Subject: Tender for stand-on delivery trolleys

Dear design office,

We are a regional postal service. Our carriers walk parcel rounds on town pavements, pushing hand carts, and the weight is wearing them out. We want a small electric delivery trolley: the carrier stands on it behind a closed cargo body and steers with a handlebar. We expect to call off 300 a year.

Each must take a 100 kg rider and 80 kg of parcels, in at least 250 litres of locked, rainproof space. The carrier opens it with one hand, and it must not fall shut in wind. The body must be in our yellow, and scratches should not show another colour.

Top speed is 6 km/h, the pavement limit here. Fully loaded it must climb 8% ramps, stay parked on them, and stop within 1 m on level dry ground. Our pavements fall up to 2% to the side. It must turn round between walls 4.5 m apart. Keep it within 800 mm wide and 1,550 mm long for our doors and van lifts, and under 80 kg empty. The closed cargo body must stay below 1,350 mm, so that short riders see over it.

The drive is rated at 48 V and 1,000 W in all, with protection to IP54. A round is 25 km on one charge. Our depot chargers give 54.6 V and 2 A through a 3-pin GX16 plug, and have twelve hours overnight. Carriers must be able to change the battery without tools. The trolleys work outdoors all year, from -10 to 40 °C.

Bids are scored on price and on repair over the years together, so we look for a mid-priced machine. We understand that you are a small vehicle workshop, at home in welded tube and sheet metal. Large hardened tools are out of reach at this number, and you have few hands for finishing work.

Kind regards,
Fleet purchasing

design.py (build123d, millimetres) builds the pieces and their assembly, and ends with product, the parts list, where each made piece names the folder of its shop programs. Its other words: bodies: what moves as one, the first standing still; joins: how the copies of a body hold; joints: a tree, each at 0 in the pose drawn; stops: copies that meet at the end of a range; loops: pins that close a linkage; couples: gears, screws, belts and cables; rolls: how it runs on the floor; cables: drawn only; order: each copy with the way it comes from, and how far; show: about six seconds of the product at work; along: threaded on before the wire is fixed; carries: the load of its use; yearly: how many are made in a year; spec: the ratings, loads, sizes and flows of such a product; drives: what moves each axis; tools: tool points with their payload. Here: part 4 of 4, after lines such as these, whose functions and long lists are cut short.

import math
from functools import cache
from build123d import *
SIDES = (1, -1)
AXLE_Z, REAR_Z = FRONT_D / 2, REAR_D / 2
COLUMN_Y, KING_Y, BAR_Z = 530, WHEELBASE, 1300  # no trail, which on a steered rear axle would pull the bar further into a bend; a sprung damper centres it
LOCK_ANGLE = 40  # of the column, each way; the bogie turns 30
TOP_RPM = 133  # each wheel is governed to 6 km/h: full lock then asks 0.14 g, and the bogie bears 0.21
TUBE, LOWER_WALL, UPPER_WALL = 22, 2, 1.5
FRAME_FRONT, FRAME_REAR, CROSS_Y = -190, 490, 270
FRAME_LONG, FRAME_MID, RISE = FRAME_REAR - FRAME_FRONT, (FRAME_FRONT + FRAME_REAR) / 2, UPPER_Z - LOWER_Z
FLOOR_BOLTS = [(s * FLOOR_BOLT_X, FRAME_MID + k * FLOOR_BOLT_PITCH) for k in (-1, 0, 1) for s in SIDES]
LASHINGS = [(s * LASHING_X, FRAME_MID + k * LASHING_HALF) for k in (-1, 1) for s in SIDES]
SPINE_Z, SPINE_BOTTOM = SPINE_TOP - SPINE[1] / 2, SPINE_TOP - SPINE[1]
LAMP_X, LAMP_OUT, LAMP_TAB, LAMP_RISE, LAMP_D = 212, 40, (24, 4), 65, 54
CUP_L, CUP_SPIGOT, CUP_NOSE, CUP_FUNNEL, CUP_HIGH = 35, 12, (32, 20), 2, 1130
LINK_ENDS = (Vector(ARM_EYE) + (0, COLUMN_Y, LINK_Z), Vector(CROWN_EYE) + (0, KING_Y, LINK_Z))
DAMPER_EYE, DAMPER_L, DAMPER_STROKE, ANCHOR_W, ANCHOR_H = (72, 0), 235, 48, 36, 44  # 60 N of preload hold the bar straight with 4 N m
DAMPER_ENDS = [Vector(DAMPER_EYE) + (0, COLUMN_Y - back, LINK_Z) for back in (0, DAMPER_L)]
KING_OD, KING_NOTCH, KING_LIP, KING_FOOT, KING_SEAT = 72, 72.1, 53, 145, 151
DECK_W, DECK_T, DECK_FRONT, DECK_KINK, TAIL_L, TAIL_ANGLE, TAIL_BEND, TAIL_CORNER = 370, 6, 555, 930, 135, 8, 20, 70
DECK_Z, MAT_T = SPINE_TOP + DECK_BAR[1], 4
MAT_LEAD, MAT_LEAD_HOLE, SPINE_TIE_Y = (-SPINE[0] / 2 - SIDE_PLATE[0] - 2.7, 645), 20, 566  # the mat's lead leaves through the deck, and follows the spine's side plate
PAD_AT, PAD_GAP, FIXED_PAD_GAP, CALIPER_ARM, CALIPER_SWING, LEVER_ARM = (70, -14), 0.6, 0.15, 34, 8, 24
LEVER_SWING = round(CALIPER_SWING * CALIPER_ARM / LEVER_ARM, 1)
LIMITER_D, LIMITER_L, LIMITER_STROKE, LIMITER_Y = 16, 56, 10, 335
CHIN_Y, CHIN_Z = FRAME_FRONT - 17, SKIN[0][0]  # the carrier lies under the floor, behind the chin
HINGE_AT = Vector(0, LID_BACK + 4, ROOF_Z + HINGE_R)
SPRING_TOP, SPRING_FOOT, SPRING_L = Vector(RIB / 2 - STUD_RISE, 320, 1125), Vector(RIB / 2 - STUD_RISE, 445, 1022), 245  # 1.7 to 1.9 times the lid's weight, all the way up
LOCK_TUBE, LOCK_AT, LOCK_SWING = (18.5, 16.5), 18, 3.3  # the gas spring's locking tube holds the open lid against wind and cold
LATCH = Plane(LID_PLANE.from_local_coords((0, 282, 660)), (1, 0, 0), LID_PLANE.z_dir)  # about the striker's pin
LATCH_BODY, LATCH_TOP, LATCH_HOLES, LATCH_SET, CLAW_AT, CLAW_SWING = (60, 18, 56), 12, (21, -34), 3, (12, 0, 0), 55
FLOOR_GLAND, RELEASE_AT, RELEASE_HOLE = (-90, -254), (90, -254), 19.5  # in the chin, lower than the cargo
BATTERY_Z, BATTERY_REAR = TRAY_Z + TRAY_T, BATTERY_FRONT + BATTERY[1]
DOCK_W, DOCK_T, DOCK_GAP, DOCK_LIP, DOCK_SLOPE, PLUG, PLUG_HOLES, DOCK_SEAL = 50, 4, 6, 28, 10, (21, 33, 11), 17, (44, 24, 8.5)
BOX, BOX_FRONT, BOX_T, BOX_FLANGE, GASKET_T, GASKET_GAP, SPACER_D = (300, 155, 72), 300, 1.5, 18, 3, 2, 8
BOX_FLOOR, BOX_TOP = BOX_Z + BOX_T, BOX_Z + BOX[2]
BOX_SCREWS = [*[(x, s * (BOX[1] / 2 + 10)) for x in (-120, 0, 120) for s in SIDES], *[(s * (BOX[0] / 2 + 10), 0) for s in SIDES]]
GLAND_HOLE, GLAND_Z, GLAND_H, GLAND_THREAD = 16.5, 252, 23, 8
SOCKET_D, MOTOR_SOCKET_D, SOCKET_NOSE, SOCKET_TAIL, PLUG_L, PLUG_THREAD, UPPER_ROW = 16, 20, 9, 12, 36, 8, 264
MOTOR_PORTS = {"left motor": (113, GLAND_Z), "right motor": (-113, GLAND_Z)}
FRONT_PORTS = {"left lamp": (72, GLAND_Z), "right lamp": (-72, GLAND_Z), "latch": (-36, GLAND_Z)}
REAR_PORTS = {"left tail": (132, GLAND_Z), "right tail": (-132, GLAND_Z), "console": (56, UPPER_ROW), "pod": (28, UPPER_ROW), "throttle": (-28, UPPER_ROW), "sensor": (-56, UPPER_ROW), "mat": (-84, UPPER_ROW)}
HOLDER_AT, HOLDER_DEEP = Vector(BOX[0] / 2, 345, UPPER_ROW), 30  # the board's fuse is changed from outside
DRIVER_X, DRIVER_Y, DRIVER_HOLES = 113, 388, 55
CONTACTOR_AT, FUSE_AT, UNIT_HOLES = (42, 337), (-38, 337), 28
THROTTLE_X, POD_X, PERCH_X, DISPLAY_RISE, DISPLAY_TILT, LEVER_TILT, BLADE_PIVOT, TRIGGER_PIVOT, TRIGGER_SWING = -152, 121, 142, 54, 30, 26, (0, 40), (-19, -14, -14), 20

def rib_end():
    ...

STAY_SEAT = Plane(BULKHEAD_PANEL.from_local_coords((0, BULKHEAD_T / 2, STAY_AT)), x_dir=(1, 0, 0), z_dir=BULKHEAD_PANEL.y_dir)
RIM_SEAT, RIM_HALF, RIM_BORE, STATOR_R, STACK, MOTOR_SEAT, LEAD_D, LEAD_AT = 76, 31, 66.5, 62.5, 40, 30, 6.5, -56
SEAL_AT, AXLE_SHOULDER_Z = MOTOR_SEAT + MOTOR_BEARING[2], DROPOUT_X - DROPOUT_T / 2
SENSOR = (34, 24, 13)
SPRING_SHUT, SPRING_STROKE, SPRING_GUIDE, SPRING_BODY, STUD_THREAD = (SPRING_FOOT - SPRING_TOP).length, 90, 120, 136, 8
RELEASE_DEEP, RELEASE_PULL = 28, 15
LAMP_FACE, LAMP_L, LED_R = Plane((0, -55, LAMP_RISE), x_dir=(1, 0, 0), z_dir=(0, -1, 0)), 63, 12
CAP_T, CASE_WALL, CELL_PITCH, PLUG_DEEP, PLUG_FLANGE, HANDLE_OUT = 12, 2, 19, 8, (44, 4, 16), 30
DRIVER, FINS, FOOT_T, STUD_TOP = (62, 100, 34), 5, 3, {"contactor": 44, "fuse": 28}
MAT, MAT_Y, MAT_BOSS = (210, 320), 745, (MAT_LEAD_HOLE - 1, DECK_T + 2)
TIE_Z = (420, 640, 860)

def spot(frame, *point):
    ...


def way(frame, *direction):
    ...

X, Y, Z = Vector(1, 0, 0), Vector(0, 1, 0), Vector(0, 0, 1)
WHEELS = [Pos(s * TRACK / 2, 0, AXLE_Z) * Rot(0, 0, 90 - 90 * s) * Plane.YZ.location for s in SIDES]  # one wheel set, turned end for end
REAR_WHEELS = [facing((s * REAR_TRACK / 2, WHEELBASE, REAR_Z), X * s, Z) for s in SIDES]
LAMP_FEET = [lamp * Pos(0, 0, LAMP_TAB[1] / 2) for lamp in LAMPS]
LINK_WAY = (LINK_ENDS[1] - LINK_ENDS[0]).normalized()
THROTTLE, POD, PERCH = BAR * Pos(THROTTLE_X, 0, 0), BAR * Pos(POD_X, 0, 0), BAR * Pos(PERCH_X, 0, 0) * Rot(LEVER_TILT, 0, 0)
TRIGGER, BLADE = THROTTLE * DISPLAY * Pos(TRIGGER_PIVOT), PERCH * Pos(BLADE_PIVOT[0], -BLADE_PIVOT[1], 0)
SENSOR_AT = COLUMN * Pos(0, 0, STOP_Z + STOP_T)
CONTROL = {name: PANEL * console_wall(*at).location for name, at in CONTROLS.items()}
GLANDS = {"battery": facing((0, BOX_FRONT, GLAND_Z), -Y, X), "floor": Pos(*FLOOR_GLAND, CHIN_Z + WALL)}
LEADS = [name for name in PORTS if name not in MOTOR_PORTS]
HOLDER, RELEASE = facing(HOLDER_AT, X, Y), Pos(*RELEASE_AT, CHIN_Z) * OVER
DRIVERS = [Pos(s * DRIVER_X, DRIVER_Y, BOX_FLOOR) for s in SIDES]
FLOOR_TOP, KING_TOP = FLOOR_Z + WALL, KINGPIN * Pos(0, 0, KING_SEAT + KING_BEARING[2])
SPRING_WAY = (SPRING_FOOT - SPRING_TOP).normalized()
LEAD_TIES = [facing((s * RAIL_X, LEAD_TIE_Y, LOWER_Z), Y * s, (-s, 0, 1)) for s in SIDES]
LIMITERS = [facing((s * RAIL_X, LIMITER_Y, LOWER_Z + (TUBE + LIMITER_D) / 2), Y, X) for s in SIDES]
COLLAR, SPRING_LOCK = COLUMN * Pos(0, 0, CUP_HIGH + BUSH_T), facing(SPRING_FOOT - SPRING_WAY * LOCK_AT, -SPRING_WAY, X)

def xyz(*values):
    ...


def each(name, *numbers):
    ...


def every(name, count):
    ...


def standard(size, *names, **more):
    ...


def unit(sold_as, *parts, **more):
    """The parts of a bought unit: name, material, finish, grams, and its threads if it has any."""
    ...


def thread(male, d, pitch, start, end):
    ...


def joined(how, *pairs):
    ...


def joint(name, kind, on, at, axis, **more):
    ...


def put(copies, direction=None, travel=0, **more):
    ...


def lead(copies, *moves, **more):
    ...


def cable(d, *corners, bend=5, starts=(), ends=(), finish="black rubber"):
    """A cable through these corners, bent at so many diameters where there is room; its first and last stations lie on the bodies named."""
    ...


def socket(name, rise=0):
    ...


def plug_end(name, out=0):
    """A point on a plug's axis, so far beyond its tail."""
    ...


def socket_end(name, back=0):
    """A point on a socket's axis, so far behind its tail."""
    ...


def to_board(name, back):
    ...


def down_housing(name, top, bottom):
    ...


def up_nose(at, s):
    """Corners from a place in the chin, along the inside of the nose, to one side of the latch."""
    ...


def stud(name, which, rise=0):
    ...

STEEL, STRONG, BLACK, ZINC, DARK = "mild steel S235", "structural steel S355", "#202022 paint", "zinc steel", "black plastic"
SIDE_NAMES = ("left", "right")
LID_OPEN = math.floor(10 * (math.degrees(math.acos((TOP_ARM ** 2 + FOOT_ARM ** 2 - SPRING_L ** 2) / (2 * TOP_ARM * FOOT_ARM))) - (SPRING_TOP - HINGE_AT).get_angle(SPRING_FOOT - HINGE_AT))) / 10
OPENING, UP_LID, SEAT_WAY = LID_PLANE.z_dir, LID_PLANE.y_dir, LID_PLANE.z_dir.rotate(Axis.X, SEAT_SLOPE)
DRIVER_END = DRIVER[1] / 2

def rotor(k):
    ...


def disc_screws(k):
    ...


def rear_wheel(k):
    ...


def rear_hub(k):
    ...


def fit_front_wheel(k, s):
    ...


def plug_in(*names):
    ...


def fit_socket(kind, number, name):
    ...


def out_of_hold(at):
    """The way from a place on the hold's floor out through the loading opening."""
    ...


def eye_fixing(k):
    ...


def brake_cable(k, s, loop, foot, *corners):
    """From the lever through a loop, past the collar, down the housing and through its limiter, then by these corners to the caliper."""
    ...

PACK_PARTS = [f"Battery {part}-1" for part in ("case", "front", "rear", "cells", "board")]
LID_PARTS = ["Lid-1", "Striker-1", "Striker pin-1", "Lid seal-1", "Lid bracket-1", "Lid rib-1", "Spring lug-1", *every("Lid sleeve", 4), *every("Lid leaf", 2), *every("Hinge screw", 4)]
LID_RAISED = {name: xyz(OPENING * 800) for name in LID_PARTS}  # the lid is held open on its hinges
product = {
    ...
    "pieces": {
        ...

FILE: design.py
        **unit("large or penny washer ISO7093 M8, 24 x 2, zinc steel", ("Floor washer", STEEL, ZINC, 6.2)),
        **unit("large or penny washer ISO7093 M6, 18 x 1.6, zinc steel", ("Wheel washer", STEEL, "blackened steel", 2.8), ("Bracket washer", STEEL, ZINC, 2.8)),
        **unit("security button head screw M5 x 12, pin in socket, with a dry nylon locking patch", ("Hinge screw", "stainless steel 304", "stainless steel", 2.6, thread(True, 5, 0.8, (0, 0, 0), (0, 0, -12)))),
        # Every other screw in a tapped steel or aluminium hole is set in medium thread locker; none comes near the polycarbonate lid.
        **standard("ISO7380 M3x6", "Board screw"),
        **standard("ISO7380 M4x8", "Box screw", "Unit screw", "Plug screw"),
        **standard("ISO7380 M4x10", "Console screw", "Stay screw"),
        **standard("ISO7380 M4x14", "Sensor screw"),
        **standard("ISO7380 M4x16", "Sill screw"),
        **standard("ISO7380 M4x30", "Latch screw"),
        **standard("ISO7380 M5x10", "Disc screw", "Controller screw"),
        **standard("ISO7380 M6x12", "Bracket screw"),
        **standard("ISO7380 M6x16", "Caliper screw", "Wheel screw", "Lamp screw", finish="blackened steel"),
        **standard("ISO7380 M6x20", "Lashing screw"),
        **standard("ISO7380 M8x25", "Floor screw"),
        **standard("ISO4762 M5x16", "Collar screw"),
        **standard("ISO4762 M10x50", "Link screw"),
        **standard("ISO10642 M10x25", "Kingpin screw"),
        **standard("ISO10642 M6x14", "Deck screw"),
        **standard("ISO7089 M4", "Latch washer", "Sill washer", "Stay washer"),
        **standard("ISO7040 M10", "Link nut"),
        **standard("ISO10511 M12x1.25", "Axle nut", finish="blackened steel"),
        **standard("ISO4035 M10", "Jam nut"),
        **standard("ISO4032 M6", "Stud nut"),
        **standard("ISO10511 M4", "Sill nut", "Latch nut"),
        **standard("CLINCH M4", "Flange nut", "Floor nut", "Stay nut"),
        **standard("STANDOFF M3x8", "Standoff"),
    },
    "bodies": {
        "frame": ["Lower hoop-1"],
        **{f"{side} wheel": [*rotor(k), f"Brake disc-{k}", *disc_screws(k)] for k, side in enumerate(SIDE_NAMES, 1)},
        **{f"{side} brake": [f"Caliper arm-{k}"] for k, side in enumerate(SIDE_NAMES, 1)},
        **{f"{side} limiter": [f"Limiter plunger-{k}"] for k, side in enumerate(SIDE_NAMES, 1)},
        "steering": ["Column-1", "Handlebar-1", "Thrust collar-1", "Collar screw-1", "Steering arm-1", "Arm pin-1", "Sensor magnet-1", *every("Grip", 2), "Throttle-1", "Display-1", "Switch pod-1", "Lever perch-1",
                     "Rod end ball-1", *eye_fixing(1), "Damper ball-1", *eye_fixing(3)],
        "trigger": ["Trigger-1"],
        "brake lever": ["Lever blade-1"],
        "link": ["Link rod-1", *every("Rod end", 2), *every("Jam nut", 2)],
        "damper rod": ["Damper rod-1"],
        "damper body": ["Damper body-1"],
        "bogie": ["Kingpin-1", "Fork crown-1", *every("Fork leg", 2), "Rear axle-1", "Kingpin bearing inner ring-1", "Kingpin cap-1", "Kingpin screw-1", "Rod end ball-2", *eye_fixing(2),
                  *rear_hub(1), *rear_hub(2), *every("Wheel washer", 2), *every("Wheel screw", 2)],
        **{f"{side} rear wheel": rear_wheel(k) for k, side in enumerate(SIDE_NAMES, 1)},
        "lid": [*LID_PARTS, "Ball stud-1"],
        "spring tube": ["Gas spring tube-1"],
        "spring rod": ["Gas spring rod-1"],
        "spring lock": ["Gas spring lock-1"],
        "latch": ["Latch claw-1"],
        "release": ["Release core-1"],
        "stop button": ["Stop head-1"],
        "key": ["Key-1"],
        "lid button": ["Lid button-1"],
    },
    "joins": [
        # MIG fillet and butt welds
        *joined("weld", ("Lower hoop-1", ["Lower hoop-2", *every("Wheel rail", 2), *each("Post", 1, 2), *each("Strut", 1, 3), *every("Outer dropout", 2), *each("Lamp tab", 1, 2), "Battery tray-1"]),
                ("Lower hoop-2", [*every("Wheel rail", 2), *each("Post", 3, 4), *each("Strut", 2, 4), *every("Rear strut", 2), *every("Box bearer", 2), *each("Lamp tab", 3, 4), "Spine-1"]),
                ("Cross tube-1", [*every("Wheel rail", 2), *every("Box bearer", 2), "Battery tray-1", "Spine-1"]),
                *[(f"Wheel rail-{k}", [f"Inner dropout-{k}", f"Inner post-{k}"]) for k in (1, 2)],
                *[(f"Floor bar-{k}", ["Guard hoop-1", "Carrier hoop-1", f"Inner post-{k}"]) for k in (1, 2)],
                ("Guard hoop-1", [*each("Post", 1, 2), "Carrier hoop-1"]),
                ("Carrier hoop-1", [*each("Post", 3, 4), *every("Strut", 4), *every("Rear strut", 2), "Column gusset-1"]),
                ("Spine-1", ["Column housing-1", "Kingpin housing-1", "Stop bracket-1", "Damper bracket-1", *every("Deck bearer", 2), *every("Side plate", 2)]),
                ("Column housing-1", [*every("Column cup", 2), "Column gusset-1", "Console plate-1"]),
                ("Column-1", ["Handlebar-1"]), ("Fork crown-1", ["Kingpin-1", *every("Fork leg", 2)]), ("Rear axle-1", every("Fork leg", 2)), ("Battery tray-1", ["Battery dock-1"]),
                ("Lid bracket-1", ["Lid rib-1", "Spring lug-1"]), ("Lid rib-1", ["Spring lug-1"]), ("Hinge strip-1", ["Spring bracket-1"])),
        *joined("press", *[(f"Column cup-{k}", [f"Column bush-{k}"]) for k in (1, 2)], ("Kingpin housing-1", ["Kingpin bearing outer ring-1"]), ("Column-1", ["Arm pin-1"]),
                ("Steering arm-1", ["Arm pin-1"]), ("Handlebar-1", every("Grip", 2)), ("Guard hoop-1", each("Tube plug", 1, 2)), ("Carrier hoop-1", each("Tube plug", 3, 4)), ("Spine-1", ["Spine plug-1"]),
                ("Control box-1", [*every("Flange nut", len(BOX_SCREWS)), *every("Floor nut", 4), *every("Standoff", 4)]), ("Striker-1", ["Striker pin-1"]), ("Charge socket-1", ["Charge cap-1"]),
                ("Bulkhead-1", every("Stay nut", 2))),
        *joined("clamp", ("Handlebar-1", ["Throttle-1", "Switch pod-1", "Lever perch-1"]), ("Column-1", ["Thrust collar-1"])),
        *joined("crimp", ("Shell-1", every("Shell nut", len(FLOOR_BOLTS)))),
        *joined("tie", ("Column housing-1", every("Cable tie", len(TIE_Z))), *[(f"Wheel rail-{k}", [f"Lead tie-{k}"]) for k in (1, 2)], ("Spine-1", ["Spine tie-1"]),
                *[(f"{name}-{k}", each("Limiter tie", 2 * k - 1, 2 * k)) for name in ("Wheel rail", "Limiter body") for k in (1, 2)]),
        *joined("glue", ("Lid-1", ["Striker-1", "Lid seal-1", "Lid bracket-1", "Lid rib-1"]), ("Lid rib-1", ["Striker-1"]), ("Battery dock-1", ["Dock seal-1"]), ("Deck-1", ["Rider mat-1"]), ("Column-1", ["Sensor magnet-1"])),
        *joined("glue", ("Battery case-1", PACK_PARTS[1:])),  # the pack is bought whole, screwed shut and sealed by its maker
    ],
    "joints": [
        *[joint(f"{side} wheel", "hinge", "frame", wheel.position, X) for side, wheel in zip(SIDE_NAMES, WHEELS)],
        joint("steering", "hinge", "frame", (0, COLUMN_Y, CUP_HIGH), Z, range=[-LOCK_ANGLE, LOCK_ANGLE], holds_by="hand"),
        joint("link", "hinge", "steering", LINK_ENDS[0], Z),
        joint("bogie", "hinge", "frame", (0, KING_Y, KING_SEAT), Z),
        joint("damper rod", "hinge", "steering", DAMPER_ENDS[0], Z),
        joint("damper body", "slide", "damper rod", DAMPER_ENDS[1], Y, range=[-DAMPER_STROKE, DAMPER_STROKE]),
        *[joint(f"{side} rear wheel", "hinge", "bogie", wheel.position, X) for side, wheel in zip(SIDE_NAMES, REAR_WHEELS)],
        joint("trigger", "hinge", "steering", TRIGGER.position, way(TRIGGER, 0, 0, -1), range=[0, TRIGGER_SWING], holds_by="hand"),
        joint("brake lever", "hinge", "steering", BLADE.position, way(BLADE, 0, 0, 1), range=[0, LEVER_SWING], holds_by="hand"),
        # Here lever and pad stop where the pad meets the disc. Both pads clamp it at 14 degrees of lever; the blade reaches the grip at 33, and the limiters' stroke takes more than the 8 mm of cable between
        *[joint(f"{side} brake", "screw", "frame", spot(wheel, *PAD_AT, AXLE_SHOULDER_Z), way(wheel, 0, 0, 1), pitch=-PAD_GAP * 360 / CALIPER_SWING, range=[0, CALIPER_SWING]) for side, wheel in zip(SIDE_NAMES, WHEELS)],
        *[joint(f"{side} limiter", "slide", "frame", spot(at, 0, 0, LIMITER_L), -Y, range=[0, LIMITER_STROKE], holds_by="load") for side, at in zip(SIDE_NAMES, LIMITERS)],
        joint("latch", "hinge", "frame", LATCH.from_local_coords(CLAW_AT), UP_LID, range=[0, CLAW_SWING]),
        joint("lid", "hinge", "frame", HINGE_AT, -X, range=[0, LID_OPEN], after={"latch": CLAW_SWING}, holds_by=["Gas spring rod-1", "Gas spring tube-1"]),
        joint("spring tube", "hinge", "lid", SPRING_TOP, X),
        joint("spring rod", "slide", "spring tube", SPRING_FOOT, SPRING_WAY, range=[round(SPRING_L - SPRING_STROKE - SPRING_SHUT, 1), round(SPRING_L - SPRING_SHUT, 2)]),
        joint("spring lock", "hinge", "spring rod", SPRING_LOCK.position, X, range=[-LOCK_SWING, LOCK_SWING], after={"latch": CLAW_SWING, "lid": LID_OPEN}, holds_by="hand"),
        joint("release", "slide", "frame", RELEASE.position, -Z, range=[0, RELEASE_PULL]),
        joint("stop button", "slide", "frame", CONTROL["stop"].position, way(CONTROL["stop"], 0, 0, -1), range=[0, 4]),
        joint("key", "hinge", "frame", CONTROL["key"].position, way(CONTROL["key"], 0, 0, -1), range=[0, 90]),
        joint("lid button", "slide", "frame", CONTROL["lid"].position, way(CONTROL["lid"], 0, 0, -1), range=[0, 2.5]),
    ],
    "stops": [*[{"joint": "steering", "at": s * LOCK_ANGLE, "between": ["Steering arm-1", "Stop bracket-1"]} for s in SIDES],
              {"joint": "lid", "at": LID_OPEN, "between": ["Gas spring rod-1", "Gas spring tube-1"]}],
    "loops": [{"between": between, "at": xyz(at), "axis": xyz(axis)}
              for between, at, axis in ((["link", "bogie"], LINK_ENDS[1], Z), (["damper body", "frame"], DAMPER_ENDS[1], Z), (["spring rod", "frame"], SPRING_FOOT, X))],
    "couples": [{"follows": f"{side} brake", "drive": "brake lever", "ratio": CALIPER_SWING / LEVER_SWING, "cable": True} for side in SIDE_NAMES],
    "rolls": {"along": xyz(-Y), "wheels": [[f"{side} {wheel}", f"{tyre_name}-{k}"] for wheel, tyre_name in (("wheel", "Front tyre"), ("rear wheel", "Rear tyre")) for k, side in enumerate(SIDE_NAMES, 1)]},
    # As on a scooter, the motors have no holding brake: the trolley is parked on its discs, by the hand lever's catch.
    "drives": [{"joint": f"{side} wheel", "by": [f"Motor stator-{k}", f"Motor magnets-{k}"], "rated": 16, "peak": 32, "speed": TOP_RPM * 6, "brake": False} for k, side in enumerate(SIDE_NAMES, 1)],
    "tools": [{"on": "Shell-1", "at": xyz(0, FRAME_MID, FLOOR_TOP), "payload_kg": 80}],
    "carries": [{"on": ["Shell-1"], "newtons": 785}, {"on": ["Rider mat-1"], "newtons": 980}],
    # Rails
    #   46.8 V (54.6 V charged), 34 A peak: battery, dock plug, 4 mm2 cable, 40 A fuse, contactor, both controllers; the minus stud is the common return.
    #   Braking, 8 A at most: from the controllers back to the battery, through the return diode while the contactor is open.
    #   46.8 V, 1 A: 5 A fuse in the box's side, vehicle board, its resettable fuse, key switch; the controllers' logic, and 220 ohms that charge their capacitors before the contactor closes.
    #   12 V, 2 A: from the vehicle board's step-down converter; contactor coil 0.25 A; lamps 1 A, latch 0.6 A and display behind a resettable fuse each.
    #   5 V, 0.1 A: from the board's regulator; processor, throttle, angle sensor.
    #   Charging, 54.6 V 2 A: socket, console cable, the board's 3 A fuse and diode, 5 A fuse, battery. The board keeps the contactor open meanwhile.
    # Loads and inputs
    #   Each hub motor: three phases (40 A peak) and five Hall wires in one lead, to its own controller; the board sends each its own demand and direction, and the brake level, and gets its speed back.
    #   The right wheel is the left one turned end for end, so the board inverts its direction line: going forward, the left motor turns anticlockwise and the right clockwise, each seen from its disc.
    #   Each controller is set to 133 rpm (6 km/h), downhill too, and to 16 N m of braking. No steering angle then asks more than 0.14 g; beyond 17 degrees of the bogie the board eases the speed to 0.1 g. It limits wheel spin.
    #   Brakes: one Bowden cable through a force limiter to each caliper. The lever's switch comes in with the pod's cable and cuts both demands directly; it adds no electric braking.
    #   Rider mat: 1 V trodden, 3.3 V empty; a shorted lead reads 0 V and a cut one 5 V. Anything but 1 V brakes at 0.1 g, and the drives start only after the mat has been seen empty.
    #   Throttle and angle sensor: two Hall channels each, A 0.8 to 4.2 V and B half of A. The drives stop if either leaves its range, or B is 0.2 V off: a broken ground lifts B over 4 V, any other broken core gives 0 V.
    #   The display has its own ground core, and its data line a resistor and a clamp diode. Throttle, pod, angle sensor and mat have a cable each to its socket.
    #   Console: key switch, lid button, stop button and charge socket in one cable. The stop button opens both the contactor's coil and the controllers' enable; they then brake at their set limit, into the battery.
    #   The board reads the stop line and the contactor's output: it starts again only by the key, with the throttle at rest, and never on a welded contactor.
    #   Lamps, latch and coil: a transistor output of the board each. Without power, the release lock under the chin opens the latch by its cable.
    #   A cable of several cores is drawn as one, to one point of its switch or plug
    "cables": [
        cable(9.5, (0, BATTERY_REAR - PLUG_DEEP + PLUG[1], GLAND_Z), spot(GLANDS["battery"], 0, 0, -GLAND_THREAD - 3)),
        cable(4, spot(GLANDS["battery"], -2, 0, -GLAND_THREAD - 3), stud("fuse", "in", 24) + Vector(40, -4), stud("fuse", "in", 24), stud("fuse", "in"), finish="red rubber"),
        cable(4, spot(GLANDS["battery"], 2, 0, -GLAND_THREAD - 3), stud("fuse", "minus", 11) + Vector(40, 0), stud("fuse", "minus", 3)),
        cable(4, stud("fuse", "out"), stud("fuse", "out", 32), stud("contactor", "in", 16), stud("contactor", "in"), finish="red rubber"),
        *[cable(3, stud("contactor", "out"), stud("contactor", "out", 15), spot(driver, -s * 20, -DRIVER_END - 22, 59), spot(driver, -s * 20, -DRIVER_END - 22, 14), spot(driver, -s * 20, -DRIVER_END, 14), finish="red rubber")
          for s, driver in zip(SIDES, DRIVERS)],
        *[cable(3, stud("fuse", "minus"), stud("fuse", "minus", 36), spot(driver, -s * 55, -DRIVER_END + 16, 64), spot(driver, -s * 55, -DRIVER_END + 16, 20), spot(driver, -s * DRIVER[0] / 2, -DRIVER_END + 16, 20))
          for s, driver in zip(SIDES, DRIVERS)],
        cable(2, stud("fuse", "board"), stud("fuse", "board", 37), spot(HOLDER, 3, 0, -HOLDER_DEEP - 25), spot(HOLDER, 3, 0, -HOLDER_DEEP), finish="red rubber"),
        cable(2, spot(HOLDER, -3, 0, -HOLDER_DEEP), spot(HOLDER, -3, 0, -HOLDER_DEEP - 20), (60, 362, UPPER_ROW), socket("supply", 36) - X * 4, socket("supply") - X * 4, finish="red rubber"),
        cable(2, stud("contactor", "out"), stud("contactor", "out", 12), socket("supply", 30) + X * 4, socket("supply") + X * 4, finish="red rubber"),
        cable(2, stud("fuse", "minus"), stud("fuse", "minus", 24), socket("supply", 44), socket("supply")),
        cable(3, (CONTACTOR_AT[0] - 19, CONTACTOR_AT[1], BOX_FLOOR + 26), (socket("coil").X - 2, CONTACTOR_AT[1] + 6, BOX_FLOOR + 30), socket("coil", 26), socket("coil")),
        *[cable(3, spot(driver, -s * DRIVER[0] / 2, socket(f"{side} driver").Y - DRIVER_Y, 26), socket(f"{side} driver", 18), socket(f"{side} driver")) for s, side, driver in zip(SIDES, SIDE_NAMES, DRIVERS)],
        *[cable(LEAD_D, spot(wheel, 0, 0, LEAD_AT), spot(wheel, 0, GLAND_Z - AXLE_Z - 10, LEAD_AT), *[spot(tie, (TUBE + LEAD_D) / 2 + 0.2, 0, 0) + Y * y for y in (-25, 25)], plug_end(name, 50), plug_end(name))
          for wheel, tie, name in zip(WHEELS, LEAD_TIES, MOTOR_PORTS)],
        *[cable(LEAD_D, socket_end(name), socket_end(name, 6), spot(driver, 0, -DRIVER_END, 29)) for name, driver in zip(MOTOR_PORTS, DRIVERS)],
        *[to_board(name, 45) for name in FRONT_PORTS], *[to_board(name, 10) for name in REAR_PORTS],
        *[cable(5, spot(lamp, 0, LAMP_L - 55, LAMP_RISE), spot(lamp, 0, 40, LAMP_RISE), plug_end(f"{side} lamp", 215), plug_end(f"{side} lamp")) for side, lamp in zip(SIDE_NAMES, LAMP_FEET)],
        *[cable(5, spot(lamp, 0, LAMP_L - 55, LAMP_RISE), spot(lamp, 0, 34, LAMP_RISE), plug_end(f"{side} tail", -2) + X * s * 36, plug_end(f"{side} tail", 36) + X * s * 36, plug_end(f"{side} tail", 36), plug_end(f"{side} tail"))
          for s, side, lamp in zip(SIDES, SIDE_NAMES, LAMP_FEET[2:])],
        cable(5, *up_nose(FLOOR_GLAND, -1)[::-1], (*FLOOR_GLAND, CHIN_Z - 24), (FLOOR_GLAND[0], FRAME_FRONT + 20, CHIN_Z - 24), plug_end("latch", 60) + Vector(-28, 0, 20), plug_end("latch", 22) + Vector(-28, 0, 20), plug_end("latch", 22), plug_end("latch")),
        cable(5, spot(RELEASE, 0, 0, -RELEASE_DEEP), *up_nose(RELEASE_AT, 1)),
        cable(5, spot(SENSOR_AT, -SENSOR[0] / 2, 0, 6), spot(SENSOR_AT, REAR_PORTS["sensor"][0], 0, 6), plug_end("sensor", 30), plug_end("sensor")),
        cable(5, (*MAT_LEAD, DECK_Z + DECK_T - MAT_BOSS[1]), (*MAT_LEAD, SPINE_Z), (MAT_LEAD[0], COLUMN_Y + 12, SPINE_Z), (REAR_PORTS["mat"][0], COLUMN_Y + 8, SPINE_Z), plug_end("mat", 40), plug_end("mat")),
        cable(5, spot(THROTTLE, -7, -6, -13), spot(THROTTLE, -42, -6, -55), (-130, COLUMN_Y + 9, 1150), *down_housing("throttle", 1110, 300), plug_end("throttle", 38), plug_end("throttle"), bend=14, starts=("steering", "steering")),
        cable(5, spot(POD, 0, -3, -15), spot(POD, -6, 0, -48), (55, COLUMN_Y + 10, 1200), *down_housing("pod", 1100, 300), plug_end("pod", 38), plug_end("pod"), bend=14, starts=("steering", "steering")),
        cable(7, plug_end("panel"), plug_end("panel", 25), *down_housing("console", 890, 310), plug_end("console", 45), plug_end("console")),
        *[cable(3, spot(CONTROL[name], 0, 0, -deep), spot(CONTROL[name], 0, 0, -37), socket_end("panel", 14), socket_end("panel")) for name, deep in (("stop", 28), ("key", 24), ("lid", 26), ("charge", 14))],
        cable(3, spot(PERCH, -9, -20, -5), spot(PERCH, -26, -24, -5), spot(POD, 0, -10, -11), starts=("steering",) * 4),
        brake_cable(1, 1, (26, COLUMN_Y - 12, 1225), 312, (240, 180, 262)),
        brake_cable(2, -1, (-18, COLUMN_Y - 21, 1235), 290, (-240, 150, 270), (-250, 40, 275), (-300, -70, 275)),
    ],
    "order": [
        put("Lower hoop-1"), put(every("Wheel rail", 2), Y, 60), put("Cross tube-1", Y, 260), put("Lower hoop-2", Y, 400),
        put([*every("Inner dropout", 2), *every("Outer dropout", 2)], -Z, 60), put(every("Lamp tab", 4), Z, 40), put([*every("Box bearer", 2), "Battery tray-1"], Z, 40), put("Battery dock-1", Z, 40),

        {"group": "spine", "steps": [put("Spine-1"), *[put(f"Side plate-{k}", X * s, 20) for k, s in enumerate(SIDES, 1)], put("Kingpin housing-1", Y, 60), put(every("Deck bearer", 2), Z, 40), put("Damper bracket-1", X, 20)]},  # the bearing's seat is bored in this weldment
        put("@spine", -Z, 80),
        {"group": "column housing", "steps": [put("Column housing-1"), put("Column cup-2", Z, 20), put("Console plate-1", Y, 20)]}, put("@column housing", Z, 140), put("Column cup-1", -Z, 20),
        put("Stop bracket-1", -Z, 60), put([*every("Post", 4), *every("Inner post", 2), *every("Strut", 4), *every("Rear strut", 2)], Z, 40),
        put("Guard hoop-1", Z, 40), put("Carrier hoop-1", Z, 40), put(every("Floor bar", 2), Z, 30), put("Column gusset-1", Z, 40),
        put(each("Tube plug", 1, 2), Y, 14), put(each("Tube plug", 3, 4), -Y, 12), put("Spine plug-1", -Y, 25),
        put("Column bush-1", -Z, 22), put("Column bush-2", Z, 30),
        put(["Kingpin bearing outer ring-1", "Kingpin bearing inner ring-1"], -Z, 50), put("Seat circlip-1", -Z, 20),
        {"group": "bogie", "steps": [put("Fork crown-1"), put("Kingpin-1", Z, 25), put(every("Fork leg", 2), -Z, 20), put("Rear axle-1", X, 300),
                                     *[step for k, s in enumerate(SIDES, 1) for step in (put([*rear_wheel(k), *rear_hub(k)], X * s, 60), put(f"Wheel washer-{k}", X * s, 20), put(f"Wheel screw-{k}", X * s, 25))]]},
        put("@bogie", -Z, 100), put("Kingpin cap-1", Z, 15), put("Kingpin screw-1", Z, 30),
        {"group": "steerer", "steps": [put("Column-1"), put("Handlebar-1", Z, 30), put("Thrust collar-1", -Z, 1080), put("Collar screw-1", X, 25),  # the collar stays slack until the arm is pinned
                                       put(["Throttle-1", "Display-1", "Trigger-1"], -X, 200), put("Switch pod-1", X, 200),
                                       put(["Lever perch-1", "Lever blade-1"], X, 240), put("Grip-1", X, 140), put("Grip-2", -X, 140)]},
        put("@steerer", Z, 1080), lead("Steering arm-1", Z * -15, Y * 90), put("Arm pin-1", Y, 45), lead("Sensor magnet-1", Z * -7, Y * 50), put("Angle sensor-1", Y, 50), put(every("Sensor screw", 2), -Z, 15),
        {"group": "link", "steps": [put("Link rod-1"), *[step for k, s in enumerate(SIDES, 1) for step in (
            {"group": f"link end {k}", "steps": [put([f"Rod end-{k}", f"Rod end ball-{k}"]), put(f"Jam nut-{k}", LINK_WAY * s, 22)]}, put(f"@link end {k}", LINK_WAY * -s, 20))],
                                    put("Link washer-2", -Z, 15), put("Link washer-3", Z, 15)]},
        lead("@link", Y * -40, X * 70, Z * -110), put("Link washer-6", Z, 15), put("Link washer-7", -Z, 15), lead(["Damper rod-1", "Damper body-1", *every("Damper ball", 2)], X * 50, Z * -100),
        put(each("Link washer", 1, 5), Z, 15), put(each("Link washer", 4, 8), -Z, 15), *[lead(name, Z * 120, X * 500) for name in each("Link screw", 1, 3)], put(each("Link screw", 2, 4), Z, 300), put(every("Link nut", 4), -Z, 100),
        *fit_front_wheel(1, 1), *fit_front_wheel(2, -1), put(every("Lead tie", 2), in_place="tied"),
        *[put([f"Limiter body-{k}", f"Limiter plunger-{k}"], Z, 25) for k in (1, 2)], put(every("Limiter tie", 4), in_place="tied"),
        put("Battery plug-1", Y, 30), put(every("Plug screw", 2), Y, 20), put("Dock seal-1", -Y, 20),
        put("Deck-1", Z, 30), put(every("Deck screw", 4), Z, 20), put("Rider mat-1", Z, 20), put("Spine tie-1", in_place="tied"),
        *[lead([f"Headlamp-{k}", f"Headlamp face-{k}", *each("Headlamp LED", *range(4 * k - 3, 4 * k + 1))], Z * 9.5, Y * -120) for k in (1, 2)],
        *[put([f"Tail lamp-{k}", f"Tail lamp lens-{k}"], Z, 60) for k in (1, 2)], put(every("Lamp screw", 4), -Z, 25),
        {"group": "control box", "steps": [
            put("Control box-1"), put([*every("Flange nut", len(BOX_SCREWS)), *every("Floor nut", 4), *every("Standoff", 4)], -Z, 12),
            put("Gland-1", -Y, 15), put("Gland nut-1", Y, 10),
            *[step for kind, names in (("Motor", MOTOR_PORTS), ("Lead", LEADS[:-1])) for k, name in enumerate(names, 1) for step in fit_socket(kind, k, name)],
            put(["Contactor-1", "Fuse block-1", "Vehicle board-1"], Z, 80), put([*every("Unit screw", 4), *every("Board screw", 4)], Z, 80)]},
        put("@control box", Z, 130), *[lead([f"Controller {part}-{k}" for part in ("case", "cover", "board")], Z * 2, Y * -9, Z * 120) for k in (1, 2)], put(every("Controller screw", 4), Z, 120),
        put("Return diode-1", Z, 50), put(every("Stud nut", 2), Z, 50), put("Fuse holder-1", X, 35), lead("Panel nut-5", X * -32, Z * 60),  # the box is wired and shut here; the leads plug in from outside
        put("Box gasket-1", Z, 50), put(every("Box spacer", len(BOX_SCREWS)), Z, 50), put("Box lid-1", Z, 50), put(every("Box screw", len(BOX_SCREWS)), Z, 50),
        {"group": "console", "steps": [put("Console-1"), *fit_socket("Lead", len(LEADS), "panel"), *[
            step for k, (name, parts) in enumerate((("stop", ["Stop button-1", "Stop head-1"]), ("key", ["Key switch-1", "Key-1"]), ("lid", ["Lid switch-1", "Lid button-1"]), ("charge", ["Charge socket-1", "Charge cap-1"])), 1)
            for step in (put(parts, way(CONTROL[name], 0, 0, 1), 35), lead(f"Panel nut-{k}", way(CONTROL[name], 0, 0, -27), Y * -45))]]},
        put("Console gasket-1", Y, 20), put(every("Console spacer", 4), Y, 20), put("@console", Y, 30), put(every("Console screw", 4), Y, 80), put(every("Cable tie", len(TIE_Z)), in_place="tied"),
        put(every("Motor plug", 2), -Y, 12), *plug_in(*[name for name in LEADS if name != "latch"]), put("Carrier plate-1", Z, 30),
        {"group": "shell", "steps": [
            put("Shell-1"), put(every("Shell nut", len(FLOOR_BOLTS)), -Z, 20), lead("Gland-2", *out_of_hold(FLOOR_GLAND)), put("Gland nut-2", -Z, 10), put(["Release lock-1", "Release core-1"], -Z, 35), lead("Release nut-1", *out_of_hold(RELEASE_AT)),
            {"group": "hinge frame", "steps": [put("Hinge strip-1"), put("Spring bracket-1", -Z, 20)]}, lead("@hinge frame", Z * -120, Y * -220, OPENING * 450),
            put(every("Bracket washer", 2), Y, 20), put(every("Bracket screw", 2), Y, 20)]},
        lead("@shell", Z * 36, Y * -900), *plug_in("latch"),
        *[lead(f"{name}-{k}", Z * -60, *((X * math.copysign(300, x),) if y > BOX_FRONT else (X * math.copysign(90, -x), Z * -300))) for name in ("Floor washer", "Floor screw") for k, (x, y) in enumerate(FLOOR_BOLTS, 1)],
        *[lead(f"Lashing sleeve-{k}", *out_of_hold(at)) for k, at in enumerate(LASHINGS, 1)],
        {"group": "bulkhead", "steps": [put("Bulkhead-1"), put(every("Stay nut", 2), -STAY_SEAT.z_dir, 12)]}, lead("@bulkhead", Vector(0, 60, 10), Vector(0, 250, 400), OPENING * 600),
        *[lead([f"{name}-{k}" for name in names], *out_of_hold(at)) for names in (("Lashing plate", "Lashing ring"), ("Lashing screw",)) for k, at in enumerate(LASHINGS, 1)],
        {"group": "latch", "steps": [put("Latch bracket-1"), put(["Latch-1", "Latch claw-1"], UP_LID, 40), put(every("Latch screw", 2), UP_LID, 40), *[put(every(name, 2), -UP_LID, 15) for name in ("Latch washer", "Latch nut")]]},
        lead("@latch", SEAT_WAY * -20, UP_LID * 120, OPENING * 250), put(every("Sill screw", 2), SEAT_WAY, 20), *[put(every(name, 2), -SEAT_WAY, 12) for name in ("Sill washer", "Sill nut")],
        *[put(every(name, 2), STAY_SEAT.z_dir, 20) for name in ("Stay washer", "Stay screw")],
        {"group": "lid frame", "steps": [put("Lid bracket-1"), put("Lid rib-1", -Y, 20), put("Spring lug-1", X, 20),
                                         {"group": "striker", "steps": [put("Striker-1"), put("Striker pin-1", UP_LID, 45)]}, put("@striker", rib_end().z_dir, 40)]},
        {"group": "lid", "steps": [put("Lid-1"), put("Lid seal-1", -OPENING, 40), put("@lid frame", -OPENING, 150), put(every("Lid sleeve", 4), Z, 10),  # bonded on the bench, in the lid's trimming cradle
                                   *[put([f"Roof leaf-{k}", f"Lid leaf-{k}"], Z, 20) for k in (1, 2)], put(every("Hinge screw", 4), Z, 20)]},
        put("@lid", OPENING, 150, aside={"Latch claw-1": [12, 0, 0]}),  # the claw turns aside
        put(each("Hinge screw", 5, 6, 7, 8), Z, 20),  # leaves, lashing sleeves, and screws through shell and lid, are bedded in sealant, which is not drawn
        lead(["Gas spring tube-1", "Gas spring rod-1", "Gas spring lock-1", *every("Ball stud", 2)], X * -60, Y * -200, OPENING * 350, aside=LID_RAISED),  # the studs are screwed in first, and the spring is snapped on
        put(PACK_PARTS, -Y, 450), put("Battery screw-1", -Z, 20),
    ],
    "show": [
        {"light": True, "move": {"trigger": TRIGGER_SWING, "roll": 700}, "seconds": 1.5},
        {"move": {"steering": 35, "roll": 1000}, "seconds": 0.8},
        {"move": {"steering": -35, "roll": 1300}, "seconds": 1},
        {"move": {"steering": 0, "trigger": 0, "brake lever": LEVER_SWING, "roll": 1400}, "seconds": 0.8},
        {"move": {"lid button": 2.5, "latch": CLAW_SWING}, "seconds": 0.3},
        {"move": {"lid": LID_OPEN}, "seconds": 1.6},
        {"move": {"spring lock": LOCK_SWING}, "seconds": 0.2},
    ],
    "spec": {"grams": 71000, "volts": 48, "watts": 1000, "ip": 54},
}
